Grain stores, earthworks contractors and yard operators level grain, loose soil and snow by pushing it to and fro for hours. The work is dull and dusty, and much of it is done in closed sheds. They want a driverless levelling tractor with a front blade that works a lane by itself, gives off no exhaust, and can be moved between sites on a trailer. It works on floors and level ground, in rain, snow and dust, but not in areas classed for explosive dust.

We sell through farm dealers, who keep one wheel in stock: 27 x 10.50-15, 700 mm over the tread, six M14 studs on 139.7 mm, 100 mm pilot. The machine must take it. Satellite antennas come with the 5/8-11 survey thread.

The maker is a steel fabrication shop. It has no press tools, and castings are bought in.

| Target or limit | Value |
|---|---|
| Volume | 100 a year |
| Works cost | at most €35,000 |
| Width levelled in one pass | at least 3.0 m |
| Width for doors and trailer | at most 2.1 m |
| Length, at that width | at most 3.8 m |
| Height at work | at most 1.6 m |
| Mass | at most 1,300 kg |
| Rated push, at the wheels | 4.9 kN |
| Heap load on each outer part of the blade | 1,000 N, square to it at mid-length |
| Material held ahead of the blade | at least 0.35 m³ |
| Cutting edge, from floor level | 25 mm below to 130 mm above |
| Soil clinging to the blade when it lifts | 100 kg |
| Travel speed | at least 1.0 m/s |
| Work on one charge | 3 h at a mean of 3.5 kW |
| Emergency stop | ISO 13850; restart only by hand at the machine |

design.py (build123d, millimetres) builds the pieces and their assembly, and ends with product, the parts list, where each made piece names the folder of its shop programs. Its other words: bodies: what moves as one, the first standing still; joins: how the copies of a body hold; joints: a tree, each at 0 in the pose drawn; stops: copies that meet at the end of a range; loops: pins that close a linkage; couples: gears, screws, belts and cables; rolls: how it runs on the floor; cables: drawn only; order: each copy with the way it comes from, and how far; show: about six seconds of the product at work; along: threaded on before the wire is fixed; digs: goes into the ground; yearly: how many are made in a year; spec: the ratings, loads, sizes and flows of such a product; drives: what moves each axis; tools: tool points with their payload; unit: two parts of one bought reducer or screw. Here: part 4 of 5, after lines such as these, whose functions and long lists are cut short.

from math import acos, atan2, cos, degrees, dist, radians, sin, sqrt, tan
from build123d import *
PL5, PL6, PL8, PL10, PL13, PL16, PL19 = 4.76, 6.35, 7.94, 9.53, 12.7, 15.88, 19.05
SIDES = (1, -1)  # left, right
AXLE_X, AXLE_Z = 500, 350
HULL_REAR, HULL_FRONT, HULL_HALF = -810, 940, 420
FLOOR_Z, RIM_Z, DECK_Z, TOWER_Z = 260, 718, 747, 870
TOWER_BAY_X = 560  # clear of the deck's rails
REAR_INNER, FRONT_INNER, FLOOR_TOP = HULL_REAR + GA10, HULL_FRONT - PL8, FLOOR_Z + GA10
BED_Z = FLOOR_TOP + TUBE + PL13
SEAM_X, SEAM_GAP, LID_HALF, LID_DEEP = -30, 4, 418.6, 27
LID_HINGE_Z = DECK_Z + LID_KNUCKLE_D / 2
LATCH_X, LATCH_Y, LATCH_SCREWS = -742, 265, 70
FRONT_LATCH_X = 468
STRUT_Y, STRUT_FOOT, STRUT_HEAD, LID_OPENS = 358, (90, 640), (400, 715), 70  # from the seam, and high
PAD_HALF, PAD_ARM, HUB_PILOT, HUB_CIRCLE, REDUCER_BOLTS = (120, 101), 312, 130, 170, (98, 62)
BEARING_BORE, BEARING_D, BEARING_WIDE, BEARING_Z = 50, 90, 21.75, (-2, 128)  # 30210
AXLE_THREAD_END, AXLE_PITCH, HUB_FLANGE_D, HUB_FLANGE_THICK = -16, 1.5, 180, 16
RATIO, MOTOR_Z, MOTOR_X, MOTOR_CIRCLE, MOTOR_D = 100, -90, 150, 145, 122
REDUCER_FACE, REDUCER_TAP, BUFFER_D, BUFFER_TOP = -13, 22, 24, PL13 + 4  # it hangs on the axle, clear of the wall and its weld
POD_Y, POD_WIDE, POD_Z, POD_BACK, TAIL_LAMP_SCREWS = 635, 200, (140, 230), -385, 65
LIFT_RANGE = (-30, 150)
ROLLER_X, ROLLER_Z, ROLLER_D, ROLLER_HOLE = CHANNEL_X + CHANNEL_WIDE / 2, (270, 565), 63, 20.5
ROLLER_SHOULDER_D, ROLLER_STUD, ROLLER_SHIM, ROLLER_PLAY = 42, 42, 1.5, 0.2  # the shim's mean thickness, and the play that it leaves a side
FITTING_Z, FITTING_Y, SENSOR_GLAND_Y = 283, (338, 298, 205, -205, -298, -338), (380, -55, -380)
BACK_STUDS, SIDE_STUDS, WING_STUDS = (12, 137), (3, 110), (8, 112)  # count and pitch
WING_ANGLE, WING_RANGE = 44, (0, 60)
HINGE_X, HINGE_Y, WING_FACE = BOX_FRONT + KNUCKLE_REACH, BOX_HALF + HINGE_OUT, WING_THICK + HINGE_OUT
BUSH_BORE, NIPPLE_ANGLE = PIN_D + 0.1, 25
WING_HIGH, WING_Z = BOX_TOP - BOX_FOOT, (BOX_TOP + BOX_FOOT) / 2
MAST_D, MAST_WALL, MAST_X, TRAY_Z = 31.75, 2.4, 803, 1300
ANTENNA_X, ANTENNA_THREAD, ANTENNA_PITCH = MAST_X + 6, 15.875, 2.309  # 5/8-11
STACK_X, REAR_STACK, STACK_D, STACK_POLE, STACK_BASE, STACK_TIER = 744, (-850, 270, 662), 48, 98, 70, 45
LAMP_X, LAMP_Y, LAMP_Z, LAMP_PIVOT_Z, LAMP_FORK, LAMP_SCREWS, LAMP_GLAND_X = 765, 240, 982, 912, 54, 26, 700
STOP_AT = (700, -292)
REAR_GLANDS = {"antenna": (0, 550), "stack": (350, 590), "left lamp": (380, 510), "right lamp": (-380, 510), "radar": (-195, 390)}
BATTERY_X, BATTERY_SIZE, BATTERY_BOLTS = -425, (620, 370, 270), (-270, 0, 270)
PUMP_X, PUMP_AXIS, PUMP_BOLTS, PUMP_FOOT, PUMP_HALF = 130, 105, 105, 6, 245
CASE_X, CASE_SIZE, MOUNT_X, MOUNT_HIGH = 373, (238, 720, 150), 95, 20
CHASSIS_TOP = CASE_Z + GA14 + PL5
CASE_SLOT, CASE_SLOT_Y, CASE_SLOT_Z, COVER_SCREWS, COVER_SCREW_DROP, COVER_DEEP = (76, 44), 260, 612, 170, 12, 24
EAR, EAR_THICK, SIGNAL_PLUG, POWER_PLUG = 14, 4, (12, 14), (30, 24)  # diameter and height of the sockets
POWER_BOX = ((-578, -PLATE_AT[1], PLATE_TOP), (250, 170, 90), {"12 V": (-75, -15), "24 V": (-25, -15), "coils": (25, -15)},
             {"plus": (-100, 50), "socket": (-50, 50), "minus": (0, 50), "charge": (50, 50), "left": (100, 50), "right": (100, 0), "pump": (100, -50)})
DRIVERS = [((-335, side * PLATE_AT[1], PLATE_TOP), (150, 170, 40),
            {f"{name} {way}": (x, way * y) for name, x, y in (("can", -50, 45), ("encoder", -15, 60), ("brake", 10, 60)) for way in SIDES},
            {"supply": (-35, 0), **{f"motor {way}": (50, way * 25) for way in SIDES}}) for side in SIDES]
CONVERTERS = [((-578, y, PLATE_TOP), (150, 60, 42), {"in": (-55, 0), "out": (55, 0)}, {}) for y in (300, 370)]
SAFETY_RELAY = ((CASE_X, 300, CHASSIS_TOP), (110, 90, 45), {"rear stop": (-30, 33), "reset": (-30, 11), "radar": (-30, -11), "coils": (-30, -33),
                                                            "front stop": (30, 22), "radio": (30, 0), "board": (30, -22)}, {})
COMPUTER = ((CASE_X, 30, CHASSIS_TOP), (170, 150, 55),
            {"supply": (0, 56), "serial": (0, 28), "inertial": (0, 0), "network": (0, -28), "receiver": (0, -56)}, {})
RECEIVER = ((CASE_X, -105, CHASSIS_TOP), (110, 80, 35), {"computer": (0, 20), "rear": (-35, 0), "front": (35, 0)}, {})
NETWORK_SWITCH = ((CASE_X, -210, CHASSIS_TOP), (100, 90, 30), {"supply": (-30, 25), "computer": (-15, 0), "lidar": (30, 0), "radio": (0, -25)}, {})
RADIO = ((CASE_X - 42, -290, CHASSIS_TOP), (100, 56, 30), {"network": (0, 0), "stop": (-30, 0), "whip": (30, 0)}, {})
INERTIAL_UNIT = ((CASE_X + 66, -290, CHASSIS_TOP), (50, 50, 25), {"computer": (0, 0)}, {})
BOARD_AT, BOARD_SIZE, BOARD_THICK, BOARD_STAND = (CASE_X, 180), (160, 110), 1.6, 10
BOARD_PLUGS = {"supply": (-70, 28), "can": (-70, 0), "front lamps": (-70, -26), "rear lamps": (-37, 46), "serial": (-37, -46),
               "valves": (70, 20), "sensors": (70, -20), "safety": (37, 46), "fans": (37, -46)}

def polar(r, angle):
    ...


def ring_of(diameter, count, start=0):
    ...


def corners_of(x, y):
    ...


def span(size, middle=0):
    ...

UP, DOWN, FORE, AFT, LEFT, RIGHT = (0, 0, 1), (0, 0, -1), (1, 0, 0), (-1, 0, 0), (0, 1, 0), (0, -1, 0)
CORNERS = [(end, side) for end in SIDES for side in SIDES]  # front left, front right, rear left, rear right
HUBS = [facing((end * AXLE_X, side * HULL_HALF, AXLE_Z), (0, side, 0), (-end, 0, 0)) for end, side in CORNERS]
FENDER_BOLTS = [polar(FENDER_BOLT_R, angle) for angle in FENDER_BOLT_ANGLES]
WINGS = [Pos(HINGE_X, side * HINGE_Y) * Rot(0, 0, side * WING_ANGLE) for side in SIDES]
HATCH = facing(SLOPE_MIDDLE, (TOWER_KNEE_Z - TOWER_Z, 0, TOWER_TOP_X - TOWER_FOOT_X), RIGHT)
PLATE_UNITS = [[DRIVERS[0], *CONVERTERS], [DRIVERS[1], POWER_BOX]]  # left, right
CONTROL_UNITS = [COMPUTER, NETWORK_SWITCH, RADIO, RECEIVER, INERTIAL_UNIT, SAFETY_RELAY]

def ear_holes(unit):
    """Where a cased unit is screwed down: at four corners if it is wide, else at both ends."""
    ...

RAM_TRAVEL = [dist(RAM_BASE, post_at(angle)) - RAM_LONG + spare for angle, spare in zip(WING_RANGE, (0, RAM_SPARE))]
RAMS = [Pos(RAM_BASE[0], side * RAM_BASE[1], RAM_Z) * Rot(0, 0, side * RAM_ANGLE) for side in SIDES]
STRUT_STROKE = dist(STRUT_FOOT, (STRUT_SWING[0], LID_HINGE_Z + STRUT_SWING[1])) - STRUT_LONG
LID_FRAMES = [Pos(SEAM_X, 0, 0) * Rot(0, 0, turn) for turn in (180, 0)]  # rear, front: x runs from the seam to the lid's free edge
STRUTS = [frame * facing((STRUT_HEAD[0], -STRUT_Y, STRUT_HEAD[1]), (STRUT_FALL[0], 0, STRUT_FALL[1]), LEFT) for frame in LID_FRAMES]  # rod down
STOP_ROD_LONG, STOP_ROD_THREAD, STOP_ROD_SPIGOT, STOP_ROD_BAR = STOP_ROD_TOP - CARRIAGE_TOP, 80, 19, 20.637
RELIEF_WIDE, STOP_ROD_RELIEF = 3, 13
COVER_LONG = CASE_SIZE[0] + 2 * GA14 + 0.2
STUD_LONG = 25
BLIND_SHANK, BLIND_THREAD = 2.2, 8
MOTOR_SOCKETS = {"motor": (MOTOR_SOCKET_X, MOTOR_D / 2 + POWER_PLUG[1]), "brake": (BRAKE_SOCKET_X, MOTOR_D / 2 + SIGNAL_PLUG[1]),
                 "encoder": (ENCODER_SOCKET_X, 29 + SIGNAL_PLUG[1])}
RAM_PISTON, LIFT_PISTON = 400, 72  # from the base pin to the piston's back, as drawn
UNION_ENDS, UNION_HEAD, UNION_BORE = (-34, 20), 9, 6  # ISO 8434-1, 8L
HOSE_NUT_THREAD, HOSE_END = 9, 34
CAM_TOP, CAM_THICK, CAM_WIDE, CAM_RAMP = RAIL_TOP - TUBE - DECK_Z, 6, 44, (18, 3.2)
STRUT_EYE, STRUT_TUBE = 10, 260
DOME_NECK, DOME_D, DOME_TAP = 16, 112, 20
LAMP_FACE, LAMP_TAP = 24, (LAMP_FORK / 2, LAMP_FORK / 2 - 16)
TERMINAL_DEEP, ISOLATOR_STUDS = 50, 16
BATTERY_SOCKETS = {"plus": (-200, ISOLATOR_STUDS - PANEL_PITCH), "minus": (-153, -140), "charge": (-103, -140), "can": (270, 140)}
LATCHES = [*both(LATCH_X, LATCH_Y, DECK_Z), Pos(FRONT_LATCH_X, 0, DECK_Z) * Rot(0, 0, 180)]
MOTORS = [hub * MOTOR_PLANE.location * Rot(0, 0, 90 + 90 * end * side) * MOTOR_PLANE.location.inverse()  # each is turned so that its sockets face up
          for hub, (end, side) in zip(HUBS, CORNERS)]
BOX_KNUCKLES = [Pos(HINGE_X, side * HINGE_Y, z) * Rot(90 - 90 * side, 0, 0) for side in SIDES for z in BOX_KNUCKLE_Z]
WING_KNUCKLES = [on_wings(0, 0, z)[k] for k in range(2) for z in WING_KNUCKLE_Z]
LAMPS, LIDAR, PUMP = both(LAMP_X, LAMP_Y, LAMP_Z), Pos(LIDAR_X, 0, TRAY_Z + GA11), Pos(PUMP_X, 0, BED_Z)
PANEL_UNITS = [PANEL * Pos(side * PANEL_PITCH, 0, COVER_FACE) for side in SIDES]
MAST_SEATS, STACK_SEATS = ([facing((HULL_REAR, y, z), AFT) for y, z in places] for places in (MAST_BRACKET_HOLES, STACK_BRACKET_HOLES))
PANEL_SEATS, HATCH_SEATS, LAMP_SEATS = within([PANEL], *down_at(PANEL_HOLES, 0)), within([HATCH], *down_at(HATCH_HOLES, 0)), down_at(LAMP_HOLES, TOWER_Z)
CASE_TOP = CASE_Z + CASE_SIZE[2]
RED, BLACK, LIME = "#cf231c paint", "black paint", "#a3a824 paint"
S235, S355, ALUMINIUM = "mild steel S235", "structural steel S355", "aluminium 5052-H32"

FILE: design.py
def made(material, finish, *names):
    return {name: {"folder": name.lower().replace(" ", "_"), "material": material, "finish": finish} for name in names}


def standard(name, *names, finish="zinc steel"):
    return {piece: {"bought": name, "finish": finish} for piece in names}


def unit(name, **parts):
    """The parts of one bought unit, each as (finish, material, grams, threads)."""
    return {piece.replace("_", " "): {"bought": name, "finish": finish, "material": material, "grams": grams, **({"threads": threads} if threads else {})}
            for piece, (finish, material, grams, *threads) in parts.items()}


PITCHES = {3: 0.5, 4: 0.7, 5: 0.8, 6: 1, 8: 1.25, 10: 1.5, 12: 1.75, 16: 2, 20: 2.5, ANTENNA_THREAD: ANTENNA_PITCH}


def thread(size, start, end, male=False, pitch=None):
    start, end = ((0, 0, at) if isinstance(at, (int, float)) else at for at in (start, end))
    return {"male": male, "d": size, "pitch": pitch or PITCHES[size], "from": list(start), "to": list(end)}


# Screws, and nuts that are neither self-locking nor jammed, are set with thread locker, which also seals them.
# The latches, buttons, lights and sockets that pass through the hull's skin bring their own flat seals, which are left out
PIECES = {
    **made(S235, RED, "Floor", "Tower roof", "Bulkhead", "Wall rib", "Cross member", "Bed support", "Side rail", "End rail", "Middle rail", "Bed rail",
           "Shelf bracket", "Counterweight", "Mast socket", "Mast stay", "Hatch cover", "Lid hinge lug", "Strut foot lug", "Rear lid", "Front lid",
           "Lid stiffener", "Strut head lug", "Front mast", "Mast flange", "Rear mast", "Mast bracket", "Stack bracket", "Rear panel"),
    **made(S355, RED, "Side wall", "Hub pad", "Front plate", "Front rib", "Lashing eye", "Cylinder foot", "Lift channel", "Channel bracket",
           "Carriage plate", "Roller cheek", "Rod seat", "Hitch arm", "Ear rib", "Lift lug", "Clevis plate", "Hitch plate", "Hitch lug", "Box roof",
           "Box back", "Side skin", "Box post", "Hinge post", "Side sill", "Back beam", "Edge beam", "Edge rib", "Roof beam", "Box gusset", "Box knuckle",
           "Wing knuckle", "Left wing pan", "Right wing pan", "Hinge stile", "Stile head", "Foot bar", "Long rib", "Upright rib"),
    **made(S235, BLACK, "Lid knuckle", "Antenna stud", "Flap strip"),
    **made(S355, BLACK, "Wing post"),
    **made(ALUMINIUM, RED, "Front arch", "Rear arch", "Fender flange", "Lamp pod"),
    **made("aluminium 6063-T6", RED, "Front lip", "Left rear lip", "Right rear lip"),
    **made(ALUMINIUM, LIME, "Lidar tray", "Lidar hood"),
    **made(ALUMINIUM, "aluminium", "Driver plate", "Electronics case", "Electronics cover", "Chassis plate"),
    **made("wear steel 450 HB", RED, "Back wear strip", "Side wear strip", "Wing wear strip"),
    **made("stainless steel 304", "stainless steel", "Back clamp strip", "Side clamp strip", "Wing clamp strip", "Lamp bracket"),
    **made("ductile iron", "dark grey paint", "Hub housing", "Wheel hub"),
    **made("alloy steel 42CrMo4", "steel", "Axle"),
    **made("alloy steel 42CrMo4", "blackened steel", "Post pin", "Ram pin"),
    **made("alloy steel 42CrMo4", "chrome", "Hinge pin"),
    **made("steel C45", "zinc steel", "Lift pin", "Stop rod"),
    **made(S235, "blackened steel", "Hub washer"),
    **made("phosphor bronze", "bronze", "Hinge bush"),
    **made("acetal (POM)", "black plastic", "Thrust pad"),
    **made("rubber EPDM", "black rubber", "Mud flap", "Mast seal", "Hatch gasket", "Panel gasket"),
    **made("foam", "black rubber", "Rear gasket", "Front gasket"),
    **made("FR4", "green plastic", "Controller board"),
    **standard("ISO4017 M12x30", "Hub bolt", "Channel bolt"),
    **standard("ISO4032 M12", "Strip nut", finish="blackened steel"),
    **standard("ISO4017 M12x50", "Reducer bolt"),
    **standard("ISO4017 M20x50", "Hitch bolt"),
    **standard("ISO4017 M16x35", "Counterweight bolt"),
    **standard("ISO4017 M16x35", "Axle bolt", finish="blackened steel"),
    **standard("ISO4017 M10x16", "Battery bolt", "Pump bolt"),
    **standard("ISO4017 M5x12", "Cam screw"),
    **standard("ISO10642 M5x16", "Thrust pad screw"),
    **standard("ISO2338 10x24", "Channel dowel", finish="steel"),
    **standard("ISO4762 M8x25", "Motor screw"),
    **standard("ISO4762 M8x14", "Driver plate screw"),
    **standard("ISO4762 M8x16", "Mount screw"),
    **standard("ISO4762 M3x6", "Board screw"),
    **standard("ISO4762 M4x60", "Fan screw"),
    **standard("ISO7380 M4x8", "Latch screw", "Cover screw", "Control unit screw"),
    **standard("ISO7380 M4x10", "Tail lamp screw"),
    **standard("ISO7380 M5x10", "Tray screw", "Power unit screw"),
    **standard("ISO7380 M5x14", "Hood screw"),
    **standard("ISO7380 M5x16", "Panel unit screw"),
    **standard("ISO7380 M6x12", "Lidar screw", "Fender screw", "Mast screw", "Stack bracket screw", "Hatch screw", "Lamp bracket screw",
               "Panel screw", "Radar screw"),
    **standard("ISO7380 M6x16", "Flap screw"),
    **standard("ISO7380 M8x16", "Lamp screw"),
    **standard("ISO4026 M6x8", "Hinge set screw"),
    **standard("ISO4026 M8x8", "Post set screw"),
    **standard("ISO4026 M8x10", "Mast set screw"),
    **standard("ISO10511 M4", "Fan nut"),
    **standard("ISO7040 M5", "Hood nut", "Panel unit nut"),
    **standard("ISO4035 M12x1", "Limit switch nut"),
    **standard("ISO4035 M14x1.5", "Union nut"),
    **standard("ISO4032 M20", "Roller nut", "Hitch nut"),
    **standard("ISO4035 M20", "Stop nut"),
    **standard("ISO4035 M12", "Stack light nut"),
    **standard("ISO4035 M6", "Whip nut"),
    **standard("ORING 125x3", "Hub O-ring", finish="black rubber"),
    **standard("ORING 31.5x2", "Mast O-ring", finish="black rubber"),
    **unit("tubeless lug tyre 27 x 10.50-15 on an 8.5 inch steel rim, six holes on 139.7", Tyre=("black rubber", "rubber NR", 16000),
           Rim=("#5c5951 paint", "steel", 11000)),
    **unit("weld stud ISO 13918 M12 x 25", Strip_stud=("steel", "mild steel S235", 19, thread(12, STUD_LONG, 4, True))),
    **unit("self-clinching nut M4", **dict.fromkeys(("Clinch_nut", "Tail_lamp_nut"), ("zinc steel", "steel", 0.7, thread(4, 2, -1.4)))),
    **unit("blind self-clinching nut M6", Blind_nut=("zinc steel", "steel", 4, thread(6, -BLIND_SHANK, BLIND_THREAD))),
    **unit("coiled spring pin ISO 8750 6 x 100", Lid_pin=("stainless steel", "stainless steel", 14)),
    **unit("wheel nut M14 x 1.5, class 10, flat seat", Wheel_nut=("blackened steel", "steel", 23, thread(14, 0, 12.8, pitch=1.5))),
    **unit("split tube plug 31.75 with cable hole", Mast_plug=("black rubber", "rubber EPDM", 8)),
    **unit("wheel stud M14 x 1.5 x 40, knurled", Wheel_stud=("blackened steel", "steel", 64, thread(14, HUB_FLANGE_THICK, 40, True, 1.5))),
    **unit("tapered roller bearing 30210, 50 x 90 x 21.75", Bearing_cup=("steel", "steel", 170), Bearing_cone=("steel", "steel", 370)),
    **unit("cassette seal 65 x 90 x 12, NBR", Hub_seal=("black rubber", "rubber NBR", 90)),
    **unit("self-locking slotted nut M50 x 1.5", Lock_nut=("blackened steel", "steel", 140, thread(BEARING_BORE, -3, -11, pitch=AXLE_PITCH))),
    **unit("parallel key DIN 6885 A 14 x 9 x 100", Drive_key=("steel", "steel", 96)),
    **unit("parallel key DIN 6885 A 14 x 9 x 63", Hub_key=("steel", "steel", 59)),
    **unit("helical-bevel reducer 100:1, 600 N m, hollow shaft 45",
           Reducer_case=("#46586b paint", "aluminium", 12500,
                         *(thread(12, (x, y, REDUCER_FACE), (x, y, REDUCER_FACE - REDUCER_TAP)) for x, y in corners_of(*REDUCER_BOLTS)),
                         *(thread(8, (MOTOR_X, y, MOTOR_Z + z), (MOTOR_X - 16, y, MOTOR_Z + z)) for y, z in ring_of(MOTOR_CIRCLE, 4, 45))),
           Reducer_output=("steel", "steel", 6500), Reducer_input=("steel", "steel", 900)),
    **unit("bonded rubber buffer 12.5 x 24, NBR 70 Shore", Buffer_sleeve=("zinc steel", "steel", 38), Buffer_rubber=("black rubber", "rubber NBR", 5)),
    **unit("brushless motor 48 V 1.5 kW 3000 rpm with spring brake 24 V 4 N m, hand release, and 1024-line encoder with commutation tracks",
           Motor_stator=(BLACK, "aluminium", 5600), Motor_rotor=("steel", "steel", 2600), Motor_brake=("dark grey paint", "steel", 1700),
           Motor_encoder=("black plastic", "aluminium", 200)),
    **unit("combined track roller 63, sealed, stud M20", Track_roller=("steel", "steel", 800, thread(20, -17, -ROLLER_STUD, True))),
    **unit("peelable shim 20.5 x 42 x 3, layers of 0.1", Roller_shim=("stainless steel", "stainless steel", 12)),
    **unit("peelable shim 20.5 x 42 x 3, layers of 0.1", Hitch_shim=("stainless steel", "stainless steel", 12)),
    **unit("peelable shim 16.5 x 34 x 3, layers of 0.1", Counterweight_shim=("stainless steel", "stainless steel", 8)),
    **unit("hydraulic cylinder 40/22 x 180, 16 MPa, with bushed and greased eyes, holding valve and position transducer",
           Lift_cylinder_barrel=(BLACK, "steel", 2700), Lift_cylinder_rod=("chrome", "steel", 1200)),
    **unit("hydraulic cylinder 50/25, 16 MPa, with bushed and greased eyes, stop tube, throttle, position transducer, "
           "and holding valves that relieve at 12.5 MPa on the rod side and 10 behind the piston",
           Ram_barrel=(BLACK, "steel", 5300), Ram_rod=("chrome", "steel", 1850), Ram_eye=(BLACK, "steel", 450)),
    **unit("hydraulic power unit 48 V 1.5 kW with start contactor, 1.6 ml/rev, relief at 10 MPa, 5 l tank with breather, three 24 V valve sections",
           Pump_and_valve_block=("aluminium", "aluminium", 12000), Pump_motor=("zinc steel", "steel", 7500), Oil_tank=("white plastic", "HDPE", 5300)),
    **unit("bulkhead union ISO 8434-1 8L, M14 x 1.5",
           Bulkhead_union=("zinc steel", "steel", 60, thread(14, 0, UNION_ENDS[0], True, 1.5), thread(14, UNION_HEAD, UNION_ENDS[1], True, 1.5))),
    **unit("hose end DKOL 8L, swivel nut M14 x 1.5", Hose_end=("zinc steel", "steel", 40, thread(14, -HOSE_NUT_THREAD, 0, pitch=1.5))),
    **unit("grease nipple DIN 71412 M6", Grease_nipple=("zinc steel", "steel", 3, thread(6, 0, -5, True))),
    **unit("gland nut M12 x 1.5", Gland_nut=("black plastic", "PA6", 1, thread(12, 0, 4, pitch=1.5))),
    **unit("circlip DIN 471 20 x 1.2", **dict.fromkeys(("Lift_clip", "Ram_clip"), ("blackened steel", "spring steel", 1.4))),
    **unit("inductive proximity switch M12 x 1, range 4 mm, 24 V", Limit_switch=("nickel", "brass", 30, thread(12, 0, -35, True, 1))),

    **unit("gas strut 22/10, 250 N, ordered to its stroke, with eyes", Gas_strut_tube=(BLACK, "steel", 260), Gas_strut_rod=("chrome", "steel", 170)),
    **unit("gas strut 22/10, 150 N, ordered to its stroke, with eyes", Front_strut_tube=(BLACK, "steel", 260), Front_strut_rod=("chrome", "steel", 170)),
    **unit("shoulder screw ISO 7379 8 x 10, M6", Strut_screw=("blackened steel", "steel", 11, thread(6, -STRUT_EYE - 0.4, -STRUT_EYE - 8.4, True))),
    **unit("quarter-turn latch with T-handle",
           Latch_body=(BLACK, "zinc", 260, *(thread(4, (0, y, 0), (0, y, 7.5)) for y in span(2 * LATCH_SCREWS))),
           Latch_spindle=(BLACK, "zinc", 160, thread(5, CAM_TOP - CAM_THICK + 0.2, CAM_TOP + 10))),
    **unit("ramped latch cam 42, square hole 8", Latch_cam=("zinc steel", "steel", 80)),
    **unit("large washer ISO 7093 M5", Cam_washer=("zinc steel", "steel", 1.5)),
    **unit("16-line lidar 12 V 8 W", Lidar_base=("aluminium", "aluminium", 250, thread(6, 0, 12)), Lidar_window=("#0c1a10 plastic", "PC", 480),
           Lidar_cap=("aluminium", "aluminium", 100)),
    **unit("satellite antenna, 5/8-11 mount, TNC socket", Antenna_base=("black plastic", "aluminium", 250, thread(ANTENNA_THREAD, 0, DOME_TAP)),
           Antenna_dome=("#b8b8b6 plastic", "ASA", 130)),
    **unit("hexagon screw 5/8-11 x 7/8", Antenna_bolt=("stainless steel", "stainless steel", 70, thread(ANTENNA_THREAD, 0, -22.2, True))),
    **unit("whip antenna 2.4 GHz, stud M6", Whip_antenna=("black plastic", "steel", 20, thread(6, 0, -9, True))),
    **unit("stack light 24 V 4 W with sounder", Stack_light_base=("aluminium", "aluminium", 150, thread(12, 0, -14, True)),
           Stack_light_sounder=("black plastic", "PC", 45),
           Stack_light_amber_tier=("#e8a010 plastic", "PC", 40), Stack_light_red_tier=("#b01010 plastic", "PC", 40),
           Stack_light_cap=("light grey plastic", "PC", 12)),
    **unit("LED work lamp 24 V 21 W",
           Work_lamp=(BLACK, "aluminium", 520, *(thread(8, *((0, side * y, LAMP_PIVOT_Z - LAMP_Z) for y in LAMP_TAP)) for side in SIDES)),
           Lamp_reflector=("chrome", "PC", 40)),
    **unit("LED tail lamp 24 V 2 W", Tail_lamp=("#8c0d0d plastic", "PC", 70)),
    **unit("emergency stop button 22 mm, two NC contacts", Stop_switch=("aluminium", "PA6", 60, thread(22, 0, -14, True, 1.5)),
           Stop_mushroom=("red plastic", "PC", 20)),
    **unit("reset button 22 mm, one NO contact", Reset_button=("blue plastic", "PA6", 40, thread(22, 0, -14, True, 1.5))),
    **unit("safety radar 24 V 3 W, PL d, range 4 m, two safe outputs, IP67", Safety_radar=("yellow plastic", "PA6-GF30", 600)),
    **unit("panel nut M22 x 1.5", Stop_switch_nut=("black plastic", "PA6", 3, thread(22, 0, 6, pitch=1.5))),
    **unit("battery isolator switch 48 V 300 A", Isolator=("red plastic", "PA6-GF30", 350)),
    **unit("charging socket 58 V 60 A with pilot contact and cap", Charge_socket=("black plastic", "PA6-GF30", 200)),
    **unit("fan 120 x 38, 24 V 6 W, IP55", Fan=("black plastic", "PBT-GF30", 250)),
    **unit("wire finger guard 120", Finger_guard=("nickel", "steel", 35)),
    **unit("fan filter 120, louvred", Fan_filter=("black plastic", "ABS", 60)),
    **unit("split cable gland M12 x 1.5", Cable_gland=("black plastic", "PA6", 5, thread(12, 0, -8, True, 1.5))),
    **unit("LiFePO4 battery 51.2 V 300 Ah with 250 A fuse, BMS protection and thermistors", Battery=("#2b3a55 paint", "steel", 112000)),
    **unit("contactor and fuse box 48 V: 250 A fuse, two 250 A contactors, precharge, fused busbars, 80 A charging fuse and relay",
           Contactor_box=("black plastic", "PA6-GF30", 4200)),
    **unit("dual brushless motor driver 48 V, 2 x 80 A, CAN, two brake outputs", Motor_driver=("aluminium", "aluminium", 1500)),
    **unit("isolated converter 48 to 24 V, 400 W", Converter_24_V=("aluminium", "aluminium", 600)),
    **unit("isolated converter 48 to 12 V, 150 W", Converter_12_V=("aluminium", "aluminium", 500)),
    **unit("rubber mount 30 x 20, M8", Rubber_mount=("black rubber", "rubber NR", 40, thread(8, 0, -8, True), thread(8, MOUNT_HIGH, MOUNT_HIGH - 11))),
    **unit("split grommet 12 for a 4 mm lead", Mast_grommet=("black rubber", "rubber EPDM", 1)),
    **unit("oval grommet 76 x 44", Grommet=("black rubber", "rubber EPDM", 6)),
    **unit("fanless computer 12 V 40 W with RS-232", Computer=("dark grey paint", "aluminium", 1600)),
    **unit("Ethernet switch 12 V 3 W, two powered ports", Network_switch=("blue paint", "steel", 250)),
    **unit("radio modem 12 V 5 W with remote stop", Radio=(BLACK, "aluminium", 200)),
    **unit("dual-antenna RTK satellite receiver, USB, 2 W", Satellite_receiver=("light grey paint", "aluminium", 300)),
    **unit("inertial measurement unit, USB", Inertial_unit=("orange paint", "aluminium", 80)),
    **unit("two-channel safety relay 24 V, four inputs, monitored manual reset", Safety_relay=("yellow plastic", "PA6", 250)),
    **unit("hexagon standoff M3 x 10", Standoff=("brass", "brass", 2, thread(3, 0, -4, True), thread(3, BOARD_STAND, BOARD_STAND - 7))),
}
PIECES["Stop rod"]["threads"] = [thread(16, -RELIEF_WIDE, -STOP_ROD_SPIGOT, True), thread(20, STOP_ROD_LONG, STOP_ROD_LONG - STOP_ROD_THREAD, True)]
PIECES["Rod seat"]["threads"] = [thread(16, PL19 / 2, -PL19 / 2)]

# ---------------------------------------------------------------- bodies, joins and joints


def share(k, *names):
    """The k-th set of copies of each piece; (name, n) has n copies to a set."""
    return [f"{name}-{k * count + i + 1}" for name, count in ((item, 1) if isinstance(item, str) else item for item in names) for i in range(count)]


def every(*names):
    return share(0, *names)


def dealt(name, counts):
    """The copies of a piece, in sets of those sizes."""
    return [[f"{name}-{sum(counts[:k]) + i + 1}" for i in range(count)] for k, count in enumerate(counts)]


def joined(how, first, *others):
    return [[first, other, how] for other in others]


def paired(how, firsts, seconds):
    return [[a, b, how] for a, b in zip(firsts, seconds)]


WHEELS = ("front left wheel", "front right wheel", "rear left wheel", "rear right wheel")
ROTORS = [name.replace("wheel", "rotor") for name in WHEELS]
HANDS = ("left", "right")
ARCHES = every(("Front arch", 2), ("Rear arch", 2))
LIPS = every(("Front lip", 2), "Left rear lip", "Right rear lip")
PANS = every("Left wing pan", "Right wing pan")
SKINS = [share(k, ("Side skin", 2)) for k in range(2)]  # inner and outer
STUD_COUNTS = [BACK_STUDS[0], *[SIDE_STUDS[0]] * 2, *[WING_STUDS[0]] * 2]
STUDS, STUD_NUTS = (dealt(name, STUD_COUNTS) for name in ("Strip stud", "Strip nut"))
NUT_WALLS = every(("Side wall", 2), "Floor", "Tower roof")
WALL_NUTS = dealt("Blind nut", [2 * len(FENDER_BOLTS)] * 2 + [len(MAST_SEATS + STACK_SEATS + PANEL_SEATS), len(HATCH_SEATS + LAMP_SEATS)])

LIDS = ("rear", "front")
LID_LATCHES = (["left latch", "right latch"], ["front latch"])
LID_STRUTS = [every("Gas strut tube", "Gas strut rod"), every("Front strut tube", "Front strut rod")]

BODIES = {
    "chassis": ["Floor-1"],
    **{name: share(k, "Tyre", "Rim", "Wheel hub", "Hub washer", "Axle bolt", "Axle", "Drive key", "Hub key", "Lock nut", "Reducer output",
                   ("Bearing cone", 2), ("Wheel stud", 6), ("Wheel nut", 6)) for k, name in enumerate(WHEELS)},
    **{name: share(k, "Motor rotor", "Reducer input") for k, name in enumerate(ROTORS)},
    "blade": [*every("Carriage plate", "Lift cylinder rod", "Box roof", "Box back", "Roof beam", "Back beam", "Edge beam", "Edge rib",
                     "Back wear strip", "Back clamp strip",
                     *((name, 2) for name in ("Roller cheek", "Rod seat", "Hitch arm", "Ear rib", "Lift lug", "Stop rod", "Thrust pad", "Hitch plate",
                                              "Hitch lug", "Box post", "Hinge post", "Side sill", "Box gusset", "Side wear strip", "Side clamp strip",
                                              "Hitch shim", "Hinge pin", "Ram pin", "Ram clip")),
                     *((name, 4) for name in ("Clevis plate", "Track roller", "Roller shim", "Roller nut", "Stop nut", "Thrust pad screw", "Side skin",
                                              "Hitch bolt", "Hitch nut")),
                     *((name, len(BOX_KNUCKLES)) for name in ("Box knuckle", "Hinge set screw")),
                     *((name, sum(STUD_COUNTS[:3])) for name in ("Strip stud", "Strip nut"))),
              "Lift pin-2", "Lift clip-2"],
    **{f"{hand} wing": [PANS[k], *STUDS[3 + k], *STUD_NUTS[3 + k],
                        *share(k, "Hinge stile", "Stile head", "Foot bar", "Long rib", "Upright rib", "Wing wear strip", "Wing clamp strip", "Wing post",
                               "Post pin", "Post set screw", ("Wing knuckle", 3), ("Grease nipple", 3), ("Hinge bush", 6))]
       for k, hand in enumerate(HANDS)},
    **{f"{hand} ram barrel": share(k, "Ram barrel") for k, hand in enumerate(HANDS)},
    **{f"{hand} ram rod": share(k, "Ram rod", "Ram eye") for k, hand in enumerate(HANDS)},
    "rear lid": [*every("Rear lid", "Lid stiffener", "Strut head lug", ("Lid knuckle", 2), ("Latch body", 2), ("Latch screw", 4)), "Strut screw-2"],
    "front lid": ["Front lid-1", "Lid stiffener-2", "Lid stiffener-3", *share(1, "Strut head lug", ("Lid knuckle", 2)),
                  *share(2, "Latch body", ("Latch screw", 2)), "Strut screw-4"],
    **{name: share(k, "Latch spindle", "Latch cam", "Cam washer", "Cam screw") for k, name in enumerate(sum(LID_LATCHES, []))},
    **{f"{lid} strut {part}": [copy] for lid, strut in zip(LIDS, LID_STRUTS) for part, copy in zip(("tube", "rod"), strut)},
}

# The welds are MIG fillets, unbroken on the hull, ground flush under the gaskets and stitched on the blade's long seams;
# the fenders are TIG welded and ground flush; the studs are drawn-arc welded.
JOINS = [
    *joined("weld", "Floor-1", *every(("Side wall", 2), "Front plate", "Cross member", ("Bed support", 3), "Bulkhead", ("Wall rib", 2), "End rail",
                                      "Front rib", ("Lashing eye", 2))),
    *(join for k in range(2) for join in [
        *joined("weld", f"Side wall-{k + 1}", "Front plate-1", "Tower roof-1", "Bulkhead-1", f"Hub pad-{k + 1}", f"Hub pad-{k + 3}",
                *share(k, "Side rail", "Wall rib", "Lashing eye", ("Shelf bracket", 4))),
        *joined("weld", f"Side rail-{k + 1}", *every(("End rail", 2), "Middle rail", "Floor", "Tower roof")),
        *joined("weld", f"Bed rail-{k + 1}", *every("Cross member", ("Bed support", 3))),
        *joined("weld", f"Lift channel-{k + 1}", *share(k, ("Channel bracket", 2))),
        *joined("weld", "Carriage plate-1", *share(k, "Roller cheek", "Rod seat", "Hitch arm", "Ear rib", "Lift lug", ("Clevis plate", 2))),
        *joined("weld", f"Hitch arm-{k + 1}", f"Ear rib-{k + 1}"),
        *joined("weld", f"Rod seat-{k + 1}", *share(k, "Hitch arm", "Roller cheek")),
        *joined("weld", SKINS[k][0], "Box back-1", "Back beam-1", "Edge beam-1", "Roof beam-1", *share(k, "Box gusset")),
        *(join for skin in SKINS[k] for join in joined("weld", skin, "Box roof-1", *share(k, "Box post", "Hinge post", "Side sill"))),
        *joined("weld", "Box back-1", *share(k, "Box gusset", "Hitch plate")),
        *joined("weld", "Back beam-1", *share(k, "Hitch plate", "Hitch lug")),
        *joined("weld", "Edge beam-1", *share(k, "Hitch plate")),
        *joined("weld", f"Hinge post-{k + 1}", "Box roof-1", *share(k, "Side sill", ("Box knuckle", 6))),
        *joined("weld", PANS[k], *share(k, "Hinge stile", "Stile head", "Foot bar", "Long rib", "Upright rib")),
        *joined("weld", f"Hinge stile-{k + 1}", *share(k, "Stile head", "Foot bar", "Long rib"), *share(k, ("Wing knuckle", 3))[:2]),
        *joined("weld", f"Stile head-{k + 1}", f"Wing post-{k + 1}", f"Wing knuckle-{3 * k + 3}"),
        *joined("weld", f"Upright rib-{k + 1}", *share(k, "Foot bar", "Long rib")),
        [ARCHES[k + 2], f"Lamp pod-{k + 1}", "weld"]]),
    *joined("weld", "Front plate-1", "Tower roof-1", "Front rib-1", "Mast stay-1", *every(("Cylinder foot", 2))),
    *joined("weld", "Mast stay-1", "Mast socket-1", "Front rib-1"),
    *joined("weld", "Tower roof-1", "End rail-2", "Mast socket-1", *every(("Wall rib", 2))),
    *joined("weld", "Middle rail-1", *every("Bulkhead", ("Lid hinge lug", 4), ("Strut foot lug", 2))),
    *joined("weld", "Bulkhead-1", *every(("Strut foot lug", 2))),
    *joined("weld", "Counterweight-1", *share(1, ("Lashing eye", 2))),
    *joined("weld", "Rear lid-1", "Lid knuckle-1", "Lid knuckle-2", "Lid stiffener-1", "Strut head lug-1"),
    *joined("weld", "Front lid-1", "Lid knuckle-3", "Lid knuckle-4", "Lid stiffener-2", "Lid stiffener-3", "Strut head lug-2"),
    *joined("weld", "Box roof-1", "Back beam-1", "Roof beam-1"),
    *joined("weld", "Box back-1", "Back beam-1", "Edge beam-1"),
    *joined("weld", "Rear mast-1", "Mast bracket-1", "Antenna stud-1"),
    *([stud, plate, "weld"] for plate, studs in zip(["Box back-1", *(inner for inner, _ in SKINS), *PANS], STUDS) for stud in studs),
    ["Edge beam-1", "Edge rib-1", "weld"], ["Front mast-1", "Mast flange-1", "weld"],
    *paired("weld", ARCHES, LIPS), *paired("weld", ARCHES, every(("Fender flange", 4))),
    *(join for k in range(4) for join in [
        *joined("press", f"Hub housing-{k + 1}", *share(k, ("Bearing cup", 2), "Hub seal")),
        *joined("press", f"Axle-{k + 1}", *share(k, ("Bearing cone", 2), "Wheel hub")),
        *joined("press", f"Hub pad-{k + 1}", *share(k, ("Buffer rubber", 4))),
        *joined("press", f"Wheel hub-{k + 1}", *share(k, ("Wheel stud", 6)))]),
    *(join for k in range(6) for join in joined("press", f"Wing knuckle-{k + 1}", *share(k, ("Hinge bush", 2)))),
    *(join for k in range(2) for join in joined("press", f"Lid pin-{k + 1}", *share(k, ("Lid hinge lug", 2)))),
    *(join for k, wall in enumerate(NUT_WALLS) for join in joined("press", wall, *WALL_NUTS[k])),
    *(join for k in range(2) for join in joined("press", f"Lamp pod-{k + 1}", *share(k, ("Tail lamp nut", 2)))),
    *joined("press", "Electronics case-1", *every(("Clinch nut", 4))), ["Front mast-1", "Mast seal-1", "press"],
    *joined("press", "Rear mast-1", "Mast plug-1", "Mast grommet-1"), *joined("press", "Front plate-1", *every(("Channel dowel", 4))),
    *joined("glue", "Side rail-1", "Rear gasket-1", "Front gasket-1"),  # each is glued all round, to four rails
    # Grommets are folded into their holes, and circlips are spread with pliers
    *joined("snap", "Electronics case-1", *every(("Grommet", 4))),
    *(join for name in ("Lift", "Ram") for join in paired("snap", every((f"{name} clip", 2)), every((f"{name} pin", 2)))),
]


def point(place, *local):
    return list((place * Pos(*local)).position)


def way(place, *local):
    return list((place * Pos(*local)).position - place.position)


def hinge(name, on, moves, at, axis, **more):
    return {"name": name, "type": "hinge", "on": on, "moves": moves, "at": list(at), "axis": list(axis), **more}


def slide(name, on, moves, at, axis, **more):
    return {**hinge(name, on, moves, at, axis, **more), "type": "slide"}


WING_TRAVEL = [angle - WING_ANGLE for angle in WING_RANGE]
JOINTS = [
    *(hinge(name, "chassis", name, hub.position, LEFT) for name, hub in zip(WHEELS, HUBS)),
    *(hinge(name, "chassis", name, point(hub, MOTOR_X, 0, MOTOR_Z), way(hub, *FORE)) for name, hub in zip(ROTORS, HUBS)),
    slide("lift", "chassis", "blade", (ROLLER_X, 0, sum(ROLLER_Z) / 2), UP, range=list(LIFT_RANGE)),
    *(joint for hand, side, ram in zip(HANDS, SIDES, RAMS) for joint in (
        hinge(f"{hand} wing", "blade", f"{hand} wing", (HINGE_X, side * HINGE_Y, WING_Z), (0, 0, side), range=WING_TRAVEL),
        hinge(f"{hand} ram swivel", "blade", f"{hand} ram barrel", ram.position, UP),
        slide(f"{hand} ram", f"{hand} ram barrel", f"{hand} ram rod", point(ram, RAM_PISTON, 0, 0), way(ram, *FORE), range=RAM_TRAVEL))),
    # A stop inside each latch ends its turn after 90 degrees
    *(joint for lid, frame, strut, copies, latches, places in zip(LIDS, LID_FRAMES, STRUTS, LID_STRUTS, LID_LATCHES, (LATCHES[:2], LATCHES[2:]))
      for joint in (
        hinge(f"{lid} lid", "chassis", f"{lid} lid", point(frame, 0, 0, LID_HINGE_Z), way(frame, *RIGHT), range=[0, LID_OPENS],
              after=dict.fromkeys(latches, 90), holds_by=copies),
        *(hinge(name, f"{lid} lid", name, place.position, UP) for name, place in zip(latches, places)),
        hinge(f"{lid} strut swivel", f"{lid} lid", f"{lid} strut tube", strut.position, LEFT),
        slide(f"{lid} strut", f"{lid} strut tube", f"{lid} strut rod", strut.position, way(strut, *UP), range=[0, STRUT_STROKE]))),
]

# ---------------------------------------------------------------- order of assembly


def put(copies, source=UP, travel=40, **more):
    return {"put": [copies] if isinstance(copies, str) else copies, "from": list(source), "travel": travel, **more}


def bring(copies, *path, **more):
    return {"put": [copies] if isinstance(copies, str) else copies, "path": [list(move) for move in path], **more}


def group(name, first, *steps):
    return {"group": name, "steps": [{"put": [first] if isinstance(first, str) else first}, *steps]}


def via_deck(copies, x, *first, **more):
    """What stands at x comes down through the front deck opening, along the hull, and home by the moves given."""
    return bring(copies, *first, (PUMP_X - x, 0, 0), (0, 0, 600), **more)


def via_hatch(copies, x, z, *first):
    """The same through the hatch in the tower's slope, for what the first moves bring to x and z."""
    out = Vector(way(HATCH, *UP))
    inner = HATCH.position + out * ((z - HATCH.position.Z) / out.Z)
    return bring(copies, *first, (inner.X - x, 0, 0), out * 300)


OUT, IN = (LEFT, RIGHT), (RIGHT, LEFT)
REAR_GLAND_COPIES, FRONT_GLAND_COPIES, ROOF_GLAND_COPIES = dealt("Cable gland", [len(REAR_GLANDS), len(SENSOR_GLAND_Y), 2])
REAR_GLAND_NUTS, ROOF_GLAND_NUTS = dealt("Gland nut", [len(REAR_GLANDS), 2])


def hull_steps():
    yield {"put": ["Floor-1"]}
    yield put(WALL_NUTS[2], FORE, 20)
    yield put(every("Cross member", ("Bed support", 3)))
    for k in range(2):
        yield group(f"side wall {k + 1}", NUT_WALLS[k], put(WALL_NUTS[k], IN[k], 20))
        yield put(f"@side wall {k + 1}", OUT[k])
        yield put([f"Hub pad-{k + i}" for i in (1, 3)], OUT[k])
        yield bring(share(k, ("Shelf bracket", 4), "Wall rib"), [30 * v for v in IN[k]], (0, 0, 700))
    yield put(every(("Lashing eye", 2)), DOWN)
    yield put("Bulkhead-1", UP, 700)
    yield put(every(("Bed rail", 2)), FORE, 1700)
    yield put("Front plate-1", FORE)
    yield put("Front rib-1", UP, 650)
    yield put(every(("Cylinder foot", 2)), FORE)
    yield put(every(("Side rail", 2)), UP, 200)
    yield group("middle rail", "Middle rail-1", put(every(("Lid hinge lug", 4))), put(every(("Strut foot lug", 2)), DOWN))
    yield put(every(("End rail", 2)), UP, 200)
    yield put("@middle rail", UP, 250)
    yield group("tower roof", "Tower roof-1", put(WALL_NUTS[3][:len(HATCH_SEATS)], way(HATCH, *DOWN), 20), put(WALL_NUTS[3][len(HATCH_SEATS):], DOWN, 20),
                put("Mast socket-1", DOWN, 100), put("Mast stay-1", DOWN))
    yield put("@tower roof", UP, 200)


def hub_steps(k, hub):
    out, inward, along = way(hub, *UP), way(hub, *DOWN), way(hub, *FORE)
    bearings = [[f"Bearing cup-{2 * k + i}", f"Bearing cone-{2 * k + i}"] for i in (1, 2)]
    yield group(f"gearmotor {k + 1}", share(k, "Reducer case", "Reducer output", "Reducer input"),
                put(share(k, "Motor stator", "Motor rotor", "Motor brake", "Motor encoder"), along, 60), put(share(k, ("Motor screw", 4)), along, 330))
    yield bring(f"@gearmotor {k + 1}", (0, 0, 46), way(hub, 0, 0, -175), (-750 if hub.position.X > 0 else -70, 0, 0), (0, 0, 700))
    yield group(f"hub {k + 1}", share(k, "Hub housing"), put(share(k, "Hub O-ring"), inward), put(bearings[1], out, 60), put(share(k, "Hub seal"), out),
                put(share(k, "Axle"), out, 360), put(bearings[0], inward, 210), put(share(k, "Lock nut"), inward, 180),
                put(share(k, "Drive key", "Hub key"), along, 100))
    yield put(f"@hub {k + 1}", out, 200)
    yield put(share(k, ("Hub bolt", 6)), out, 230)
    for corner in range(4 * k, 4 * k + 4):  # the axle has centred the reducer by now
        yield put(share(corner, "Buffer sleeve", "Buffer rubber"), out, 260)
    yield put(share(k, ("Reducer bolt", 4)), out, 280)
    yield group(f"wheel hub {k + 1}", share(k, "Wheel hub"), put(share(k, ("Wheel stud", 6)), inward, 60))
    yield put(f"@wheel hub {k + 1}", out, 60)
    yield put(share(k, "Hub washer"), out)
    yield put(share(k, "Axle bolt"), out, 50)


def fitting_steps():
    yield put(every(("Stop switch", 1), ("Stop mushroom", 1)), UP, 60)
    yield via_deck("Stop switch nut-1", STOP_AT[0], (0, 0, -260))
    yield put("Stack bracket-1", AFT)
    yield put(every(("Stack bracket screw", 2)), AFT, 80)
    for k in range(2):
        yield put(share(k, "Stack light base", "Stack light sounder", "Stack light amber tier", "Stack light red tier", "Stack light cap"), UP, 250)
        yield put("Stack light nut-2", DOWN, 20) if k else via_deck("Stack light nut-1", STACK_X, (0, 0, -260))
        yield put(share(k, "Lamp bracket"))
        yield put(share(k, ("Lamp bracket screw", 2)), UP, 80)
        yield put(share(k, "Work lamp", "Lamp reflector"))
        yield put(f"Lamp screw-{2 * k + 1}", LEFT, 20)
        yield put(f"Lamp screw-{2 * k + 2}", RIGHT, 20)
        for copy in share(k, "Fan", "Finger guard"):
            yield bring(copy, (13, 0, 0), (0, 0, 60), (100, 0, 0), (0, 0, 300))
        yield put(share(k, "Fan filter"), AFT)
        yield put(share(k, ("Fan screw", 4)), AFT, 70)
        yield bring(share(k, ("Fan nut", 4)), (100, 0, 0), (0, 0, 400))
    yield put(REAR_GLAND_COPIES, AFT)
    for copy, (y, _) in zip(REAR_GLAND_NUTS, REAR_GLANDS.values()):
        yield bring(copy, (20, 0, 0), (130, -y / 5, 0), (0, 0, 500))
    yield put(ROOF_GLAND_COPIES)
    yield via_deck(ROOF_GLAND_NUTS, LAMP_GLAND_X, (0, 0, -260))
    yield put(share(1, "Stop switch", "Stop mushroom"), AFT, 70)
    yield put("Reset button-1", AFT, 70)
    yield put(["Stop switch nut-2", "Stop switch nut-3"], FORE, 60)
    yield put(every(("Limit switch", 2)), FORE, 60)
    yield via_deck("Limit switch nut-1", FRONT_INNER, (-60, 0, 0), (0, 0, 100))
    yield via_deck("Limit switch nut-2", FRONT_INNER, (-60, 0, 0), (0, 0, -100))
    yield put(every(("Bulkhead union", 6)), FORE)
    yield via_deck(every(("Union nut", 6)), FRONT_INNER, (-35, 0, 0), (0, 0, 100))
    yield via_deck(share(0, ("Hose end", 6)), FRONT_INNER, (-35, 0, 0), (0, 0, 100))
    yield put(share(1, ("Hose end", 6)), FORE)
    yield group("rear panel", "Rear panel-1", put(["Isolator-1", "Charge socket-1"], AFT, 80), put(every(("Panel unit screw", 8)), AFT),
                put(every(("Panel unit nut", 8)), FORE, 70))
    yield put("Panel gasket-1", AFT)
    yield put("@rear panel", AFT, 80)
    yield put(every(("Panel screw", 4)), AFT)
    yield group("counterweight", "Counterweight-1", put(share(1, ("Lashing eye", 2))), put("Safety radar-1"), put(every(("Radar screw", 2)), UP, 120))
    yield put("@counterweight", AFT, 320)
    for k in range(2):
        yield put(share(k, ("Counterweight shim", 2)), UP, 80)
        yield put(share(k, ("Counterweight bolt", 2)), OUT[k])
    yield group("front mast", "Front mast-1", put("Mast flange-1"), put("Mast seal-1"), put("Lidar tray-1"), put(every(("Tray screw", 2))),
                put(every("Lidar base", "Lidar window", "Lidar cap")), put("Lidar screw-1", DOWN),
                group("hood", "Lidar hood-1", put("Whip antenna-1"), put("Whip nut-1", DOWN), put("Antenna bolt-1", DOWN),
                      put(every("Antenna base", "Antenna dome"))),
                put("@hood", UP, 110), put(every(("Hood screw", 2)), DOWN), put(every(("Hood nut", 2)), UP, 15))
    yield put("Mast O-ring-1", UP, 20)
    yield put("@front mast", UP, 420)
    yield via_deck(every(("Mast set screw", 2)), MAST_X - MAST_D / 2 - 40, (-30, 0, 0), (0, 0, -260))
    yield group("rear mast", "Rear mast-1", put("Mast bracket-1", DOWN, 130), put("Antenna stud-1"), put("Mast plug-1", DOWN),
                put("Mast grommet-1", LEFT, 15), put(share(1, "Antenna base", "Antenna dome")))
    yield put("@rear mast", AFT, 100)
    yield put(every(("Mast screw", 4)), AFT, 100)


def power_steps():
    yield put(every("Pump and valve block", "Pump motor", "Oil tank"), UP, 600)
    yield put(every(("Pump bolt", 4)), UP, 600)
    screws = dealt("Power unit screw", [sum(len(ear_holes(item)) for item in units) for units in PLATE_UNITS])
    for k, (side, units) in enumerate(zip(SIDES, (every("Converter 24 V", "Converter 12 V"), every("Contactor box")))):
        yield group(f"driver plate {k + 1}", share(k, "Driver plate"), put(share(k, "Motor driver") + units), put(screws[k], UP, 140))
        yield bring(f"@driver plate {k + 1}", (0, -side * 45, 0), (0, 0, 400))
    yield put(every(("Driver plate screw", 8)), UP, 400)
    yield put("Battery-1", UP, 700)
    yield put(every(("Battery bolt", 6)), UP, 700)
    yield put(every(("Rubber mount", 4)), UP, 300)
    yield group("case", "Electronics case-1", put(share(0, ("Clinch nut", 2)), AFT, 15), put(share(1, ("Clinch nut", 2)), FORE, 15),
                put(share(0, ("Grommet", 2)), FORE), put(share(1, ("Grommet", 2)), AFT))
    yield put("@case", UP, 350)
    yield group("chassis plate", "Chassis plate-1",
                put(every("Computer", "Network switch", "Radio", "Satellite receiver", "Inertial unit", "Safety relay")),
                put(every(("Control unit screw", sum(len(ear_holes(item)) for item in CONTROL_UNITS))), UP, 90), put(every(("Standoff", 6)), UP, 90),
                put("Controller board-1", UP, 90), put(every(("Board screw", 6)), UP, 90))
    yield put("@chassis plate", UP, 350)
    yield put(every(("Mount screw", 4)), UP, 350)
    yield put("Electronics cover-1", UP, 220)
    yield via_hatch(share(0, ("Cover screw", 2)), TOWER_BAY_X, CASE_TOP - COVER_SCREW_DROP, (TOWER_BAY_X - CASE_X - COVER_LONG / 2, 0, 0))
    yield via_deck(share(1, ("Cover screw", 2)), CASE_X - COVER_LONG / 2)


def lid_steps():
    """The cams and the struts' lower screws are fitted with the lid open"""
    yield put(every("Rear gasket", "Front gasket"))
    for k, (lid, stiffeners, latches) in enumerate(zip(("Rear lid-1", "Front lid-1"), dealt("Lid stiffener", (1, 2)), ((0, 1), (2,)))):
        yield group(f"lid {k + 1}", lid, put(share(k, ("Lid knuckle", 2))), put(share(k, "Strut head lug") + stiffeners, DOWN),
                    *(step for n in latches for step in (put(share(n, "Latch body", "Latch spindle"), UP, 70), put(share(n, ("Latch screw", 2)), DOWN, 60))),
                    put(LID_STRUTS[k], DOWN), put(f"Strut screw-{2 * k + 2}", IN[k], 30))
        yield put(f"@lid {k + 1}", UP, 180)
        for name in ("Latch cam", "Cam washer", "Cam screw"):
            yield via_hatch(share(2, name), FRONT_LATCH_X, DECK_Z + CAM_TOP - 18, (0, 0, -15)) if k else \
                via_deck(every((name, 2)), LATCH_X + 60, (0, 0, -15), (60, 0, 0), (0, 0, -35))
        foot = SEAM_X + (2 * k - 1) * STRUT_FOOT[0]
        yield via_hatch("Strut screw-3", foot, STRUT_FOOT[1] + 40, (0, 250, 0), (0, 0, 40)) if k else via_deck("Strut screw-1", foot, (0, -70, 0))
    for k in range(2):
        yield put(share(k, "Lid pin"), OUT[k], 110)


def lift_steps():
    yield group("carriage", "Carriage plate-1", put(every(("Roller cheek", 2), ("Hitch arm", 2), ("Lift lug", 2), ("Clevis plate", 4)), FORE),
                put(every(("Rod seat", 2)), UP, 200), put(every(("Ear rib", 2)), FORE, 200), put(every(("Thrust pad", 2)), AFT),
                put(every(("Thrust pad screw", 4)), AFT),
                *(step for k in range(2) for step in (put(share(k, ("Roller shim", 2)), IN[k], 10),
                                                      put(share(k, ("Track roller", 2)), IN[k], ROLLER_STUD + 2),
                                                      put(share(k, ("Roller nut", 2)), OUT[k], 30))))
    yield put("@carriage", FORE, 150)
    yield put(every("Lift cylinder barrel", "Lift cylinder rod"), FORE, 150)
    yield put(every(("Lift pin", 2)), LEFT, 60)
    yield put(every(("Lift clip", 2)), RIGHT, 15)
    for k, side in enumerate(SIDES):
        yield group(f"channel {k + 1}", share(k, "Lift channel"), put(share(k, ("Channel bracket", 2)), AFT))
        yield bring(f"@channel {k + 1}", (0, -side * 34, 0), (3.5, 0, 0), (0, 0, -69), (220, 0, 0))
    for name, count in (("Channel dowel", 1), ("Channel bolt", 2)):
        for row, way_out in enumerate(SIDES):
            yield via_deck(share(row, (name, count)) + share(row + 2, (name, count)), FRONT_INNER - 300, (-300, 0, 0), (0, 0, way_out * 100))
    yield put(FRONT_GLAND_COPIES, FORE, 200)
    yield put(every(("Stop rod", 2)), UP, 370)
    yield put(["Stop nut-1", "Stop nut-3"], UP, 150)
    yield put(["Stop nut-2", "Stop nut-4"], UP, 150)


def cover_steps():
    for copies in ("Hatch gasket-1", "Hatch cover-1", every(("Hatch screw", len(HATCH_SEATS)))):
        yield put(copies, way(HATCH, *UP))
    for k, (end, side) in enumerate(CORNERS):
        out, rear = (0, side, 0), k - 2
        extras = [group(f"pod {k - 1}", share(rear, "Lamp pod"), put(share(rear, ("Tail lamp nut", 2)), FORE, 10)), put(f"@pod {k - 1}", AFT),
                  put(share(rear, "Tail lamp"), AFT), put(share(rear, ("Tail lamp screw", 2)), AFT),
                  put(share(rear, "Mud flap"), AFT), put(share(rear, "Flap strip"), AFT), put(share(rear, ("Flap screw", 3)), FORE)] if end < 0 else []
        yield group(f"fender {k + 1}", ARCHES[k], put(LIPS[k], out), put(share(k, "Fender flange"), (0, -side, 0)), *extras)
        yield put(f"@fender {k + 1}", out, 260)
        yield put(share(2 * (side < 0) + (end < 0), ("Fender screw", len(FENDER_BOLTS))), out, 400)
        yield bring(share(k, "Tyre", "Rim"), (0, side * 26, 0), (3 * (end < 0), 0, 0), (0, side * 320, 0))
        yield put(share(k, ("Wheel nut", 6)), out, 180)


def blade_steps():
    sides = [step for k, (inner, outer) in enumerate(SKINS) for step in (
        group(f"box side {k + 1}", inner, put(share(k, "Box post", "Hinge post"), OUT[k]), put(share(k, "Side sill"), OUT[k]), put(outer, OUT[k]),
              put(share(k, ("Box knuckle", 6)), FORE), put(STUDS[1 + k], IN[k])),
        put(f"@box side {k + 1}", OUT[k], 70), put(share(k, "Box gusset"), FORE, 450))]
    strips = [bring(copies, [35 * v for v in off], (0, 0, -120)) for off, *layers in ((FORE, "Back wear strip-1", "Back clamp strip-1", STUD_NUTS[0]), *(
        (IN[k], *share(k, "Side wear strip", "Side clamp strip"), STUD_NUTS[1 + k]) for k in range(2))) for copies in layers]
    yield group("box", "Box back-1", put(every("Back beam", "Edge beam"), AFT), put(every("Edge rib", ("Hitch plate", 2), ("Hitch lug", 2)), AFT, 140),
                put(STUDS[0], FORE), *sides, put("Box roof-1"), put("Roof beam-1", FORE), *strips)
    yield put("@box", FORE, 150)
    yield put(share(1, ("Hitch bolt", 2)), UP, 60)
    for k, (side, wing, ram) in enumerate(zip(SIDES, WINGS, RAMS)):
        outer, inner, tip, root = way(wing, 0, side, 0), way(wing, 0, -side, 0), way(wing, *FORE), way(wing, *AFT)
        yield bring(share(k + 2, "Hitch nut"), (0, 0, -40), (0, side * 700, 0))
        yield put(share(k, "Hitch shim"), DOWN, 70)
        yield put(share(k, "Hitch bolt"), OUT[k], 60)
        yield put(share(k, "Hitch nut"), IN[k], 30)
        bushes = share(k, ("Hinge bush", 6))
        yield group(f"wing {k + 1}", PANS[k], put(STUDS[3 + k], inner), put(share(k, "Foot bar"), DOWN), put(share(k, "Hinge stile"), outer, 80),
                    put(share(k, "Stile head"), outer, 80), put(share(k, "Long rib"), outer, 70), put(share(k, "Upright rib"), outer, 70),
                    put(share(k, "Wing post")), put(share(k, ("Wing knuckle", 3)), root, 60),
                    put(bushes[0::2], (0, 0, side), 25), put(bushes[1::2], (0, 0, -side), 25),
                    put(share(k, ("Grease nipple", 3)), way(WING_KNUCKLES[3 * k], *polar(1, NIPPLE_ANGLE), 0), 8),
                    put(share(k, "Wing wear strip"), inner), put(share(k, "Wing clamp strip"), inner), put(STUD_NUTS[3 + k], inner))
        yield put(f"@wing {k + 1}", tip, 120)
        yield put(share(k, "Hinge pin"), UP, 600)
        yield put(share(k, ("Hinge set screw", 6)), OUT[k], 12)
        yield bring(share(k, "Ram barrel", "Ram rod", "Ram eye"), way(ram, 75, 0, 0), (0, 0, 300))
        yield put(share(k, "Ram pin", "Post pin"), UP, 200)
        yield put(share(k, "Ram clip"), DOWN, 15)
        yield put(share(k, "Post set screw"), tip, 15)


ORDER = [*hull_steps(), *fitting_steps(), *lift_steps(), *(step for k, hub in enumerate(HUBS) for step in hub_steps(k, hub)),
         *power_steps(), *lid_steps(), *cover_steps(), *blade_steps()]

# ---------------------------------------------------------------- cables and hoses
# 51.2 V, 185 A with all drives at their rating: battery (its own fuse) > isolator > contactor box (250 A fuse, precharge, two contactors in series)
#   and back to the battery's minus, 50 mm2. Behind the contactors, each fused: two drivers (100 A peak, 2 x 16 mm2) and the pump motor (40 A,
#   2 x 10 mm2). Ahead of them, fused: the two converters.
#   Each driver feeds the two motors of its side (held to 50 A, 3 x 6 mm2), releases their 24 V brakes (0.9 A) and reads their encoders.
# Charging, 60 A, 2 x 10 mm2 and a pilot pair: socket > contactor box (80 A fuse and relay) > the battery's charge port. The relay shuts only
#   on the plug's pilot contact, so the open socket is dead; the same contact opens the stop circuit.
# 24 V, 10 A fuse: converter > controller board, and through its resettable fuses: work lamps, tail lamps, stack lights, both fans (they draw in),
#   three transducers, two limit switches, safety relay and radar. Six valve coils (0.8 A) and the pump's start contactor are fed through
#   the safety relay's contact.
# 12 V, 12 A: converter > computer (3.5 A; satellite receiver and inertial unit on its USB) and Ethernet switch (lidar and radio on powered ports).
# CAN, terminated at its ends: battery management > controller board > left driver > right driver. The board talks to the computer by RS-232.
# Stop circuit: both buttons, the radio's remote stop, the rear radar and the charging pilot > safety relay > contactor coils and valve feed;
#   the brakes close and the valves lock. Only the reset button arms the relay again.
# Oil: each valve section > two hoses > bulkhead unions > two hoses > the holding valves of its cylinder.
# The coaxial leads are threaded from their antennas, SMA plug first.


def cable(diameter, finish, *corners, bodies=()):
    """A run through the corners, each rounded to 3.2 diameters; the last corners lie on the bodies named."""
    points = [Vector(c) for c in corners]
    owners = ["chassis"] * (len(points) - len(bodies)) + list(bodies)
    ways = [(b - a).normalized() for a, b in zip(points, points[1:])]
    stations = [(owners[0], points[0], ways[0])]
    for body, corner, before, after in zip(owners[1:], points[1:], ways, ways[1:]):
        lead = 3.2 * diameter * tan(radians(before.get_angle(after)) / 2)
        stations += [(body, corner - before * lead, before), (body, corner + after * lead, after)]
    stations.append((owners[-1], points[-1], ways[-1]))
    kept = [s for s, last in zip(stations, [None, *stations]) if not last or (s[1] - last[1]).length > 0.5]
    return {"d": diameter, "finish": finish, "through": [[body, list(at), list(course)] for body, at, course in kept]}


def socket(item, name):
    (x, y, z), size, signal, power = item
    (u, v), (_, tall) = (signal[name], SIGNAL_PLUG) if name in signal else (power[name], POWER_PLUG)
    return x + u, y + v, z + size[2] + tall


def plug(name, pin=0):
    x, y = BOARD_PLUGS[name]
    along = (pin * 3, 0) if abs(y) > 40 else (0, pin * 3)
    return BOARD_AT[0] + x + along[0], BOARD_AT[1] + y + along[1], CHASSIS_TOP + BOARD_STAND + BOARD_THICK


def battery_socket(name):
    x, y = BATTERY_SOCKETS[name]
    return BATTERY_X + x, y, BED_Z + BATTERY_SIZE[2] + POWER_PLUG[1]


def rise(at, z):
    return [at, (at[0], at[1], z)]


def drop(at, z):
    return rise(at, z)[::-1]


def arch(diameter, finish, start, end, z):
    return cable(diameter, finish, *rise(start, z), *drop(end, z))


def leave(at, end, side, lane):
    """From a socket in the electronics case out through one of its four slots; each has three columns of five lanes, counted from the inside and below."""
    y, z = side * (CASE_SLOT_Y + LANE * (lane // 5 - 1)), CASE_SLOT_Z + LANE * (lane % 5 - 2)
    return [*rise(at, z), *((CASE_X + end * (CASE_SIZE[0] / 2 + out), y, z) for out in (-22, 45))]


def trunk(at, end, side, lane, x):
    """On along the hull, as far as x."""
    *run, (_, y, z) = leave(at, end, side, lane)
    return [*run, (x, y, z)]


def onto(run, end, *between):
    """On at the same height, over the places between, and up or down to the end."""
    z = run[-1][2]
    return [*run, *((x, y, z) for x, y in between), *drop(end, z)]


POWER, PLUS, SIGNAL, DATA, HOSE = "orange rubber", "red rubber", "grey rubber", "blue rubber", "black rubber"
LANE, POWER_Z, CROSSING_Z, MOTOR_LEAD_Z, REAR_RISER_X = 8, (680, 697), 650, (630, 575, 587), (HULL_REAR + 32, HULL_REAR + 24)
FRONT_RISER_X, HOSE_DROP, LOOP_X, POD_LANE_X = 880, (228, 666, 345), 1122, POD_BACK - AXLE_X + 14

def power_cables():
    """Each power lead runs straight for 30 beyond its socket, which is its plug's length."""
    low, high = POWER_Z
    studs = [point(PANEL_UNITS[0], side * ISOLATOR_STUDS, 6, -TERMINAL_DEEP) for side in SIDES]
    yield arch(13, PLUS, battery_socket("plus"), studs[1], low)
    yield arch(13, PLUS, studs[0], socket(POWER_BOX, "plus"), low)
    yield arch(13, HOSE, battery_socket("minus"), socket(POWER_BOX, "minus"), low)
    yield arch(13, POWER, battery_socket("charge"), socket(POWER_BOX, "charge"), low)
    yield arch(13, POWER, point(PANEL_UNITS[1], 0, POWER_PLUG[0] / 2, -TERMINAL_DEEP), socket(POWER_BOX, "socket"), high)
    for hand, driver in zip(HANDS, DRIVERS):
        yield arch(16, POWER, socket(POWER_BOX, hand), socket(driver, "supply"), low + 10)
    start, end, y = socket(POWER_BOX, "pump"), point(PUMP, -12, -160, PUMP_AXIS + 105), -CASE_SLOT_Y - 15
    yield cable(13, POWER, *onto([*rise(start, low), (-260, start[1], low), (-110, y, CROSSING_Z - 5)], end, (end[0], y)))
    for k, (name, converter) in enumerate(zip(("24 V", "12 V"), CONVERTERS)):
        start = socket(POWER_BOX, name)
        yield cable(6, PLUS, *onto(rise(start, CROSSING_Z + 10 * k), socket(converter, "in"), (start[0], 0)))
    for diameter, start, lane, converter in ((6, plug("supply"), 11, 0), (5, socket(COMPUTER, "supply"), 12, 1), (5, socket(NETWORK_SWITCH, "supply"), 13, 1)):
        end = socket(CONVERTERS[converter], "out")
        yield cable(diameter, PLUS, *onto(trunk(start, -1, 1, lane, end[0] + 50), end))


def motor_cables():
    for motor, (end, side) in zip(MOTORS, CORNERS):
        for (name, (x, tall)), diameter, finish, z in zip(MOTOR_SOCKETS.items(), (13, 5, 7), (POWER, HOSE, SIGNAL), MOTOR_LEAD_Z):
            start = socket(DRIVERS[side < 0], f"{name} {-end * side}")
            yield cable(diameter, finish, *onto(rise(start, z), point(motor, x, -tall, MOTOR_Z), *[(SEAM_X, start[1])] * (end > 0)))


def control_cables():
    high, can, coils = CASE_SLOT_Z + 26, socket(DRIVERS[0], "can 1"), socket(POWER_BOX, "coils")
    yield cable(6, SIGNAL, *onto(trunk(plug("can", 1), -1, 1, 10, can[0] - 45), can, (can[0] - 45, can[1])))
    yield arch(6, SIGNAL, socket(DRIVERS[0], "can -1"), socket(DRIVERS[1], "can 1"), CROSSING_Z)
    yield cable(6, SIGNAL, *onto(trunk(plug("can", -1), -1, 1, 4, battery_socket("can")[0]), battery_socket("can")))
    yield cable(6, SIGNAL, *onto(trunk(socket(SAFETY_RELAY, "coils"), -1, -1, 4, coils[0]), coils))
    yield arch(6, SIGNAL, socket(SAFETY_RELAY, "board"), plug("safety"), high)
    yield arch(4, SIGNAL, socket(SAFETY_RELAY, "radio"), socket(RADIO, "stop"), high + 16)
    yield arch(5, DATA, socket(COMPUTER, "network"), socket(NETWORK_SWITCH, "computer"), high + 7)
    yield arch(5, DATA, socket(NETWORK_SWITCH, "radio"), socket(RADIO, "network"), high)
    yield arch(5, DATA, socket(COMPUTER, "receiver"), socket(RECEIVER, "computer"), high)
    yield arch(4, DATA, socket(COMPUTER, "inertial"), socket(INERTIAL_UNIT, "computer"), high)
    yield arch(4, DATA, socket(COMPUTER, "serial"), plug("serial"), high + 7)
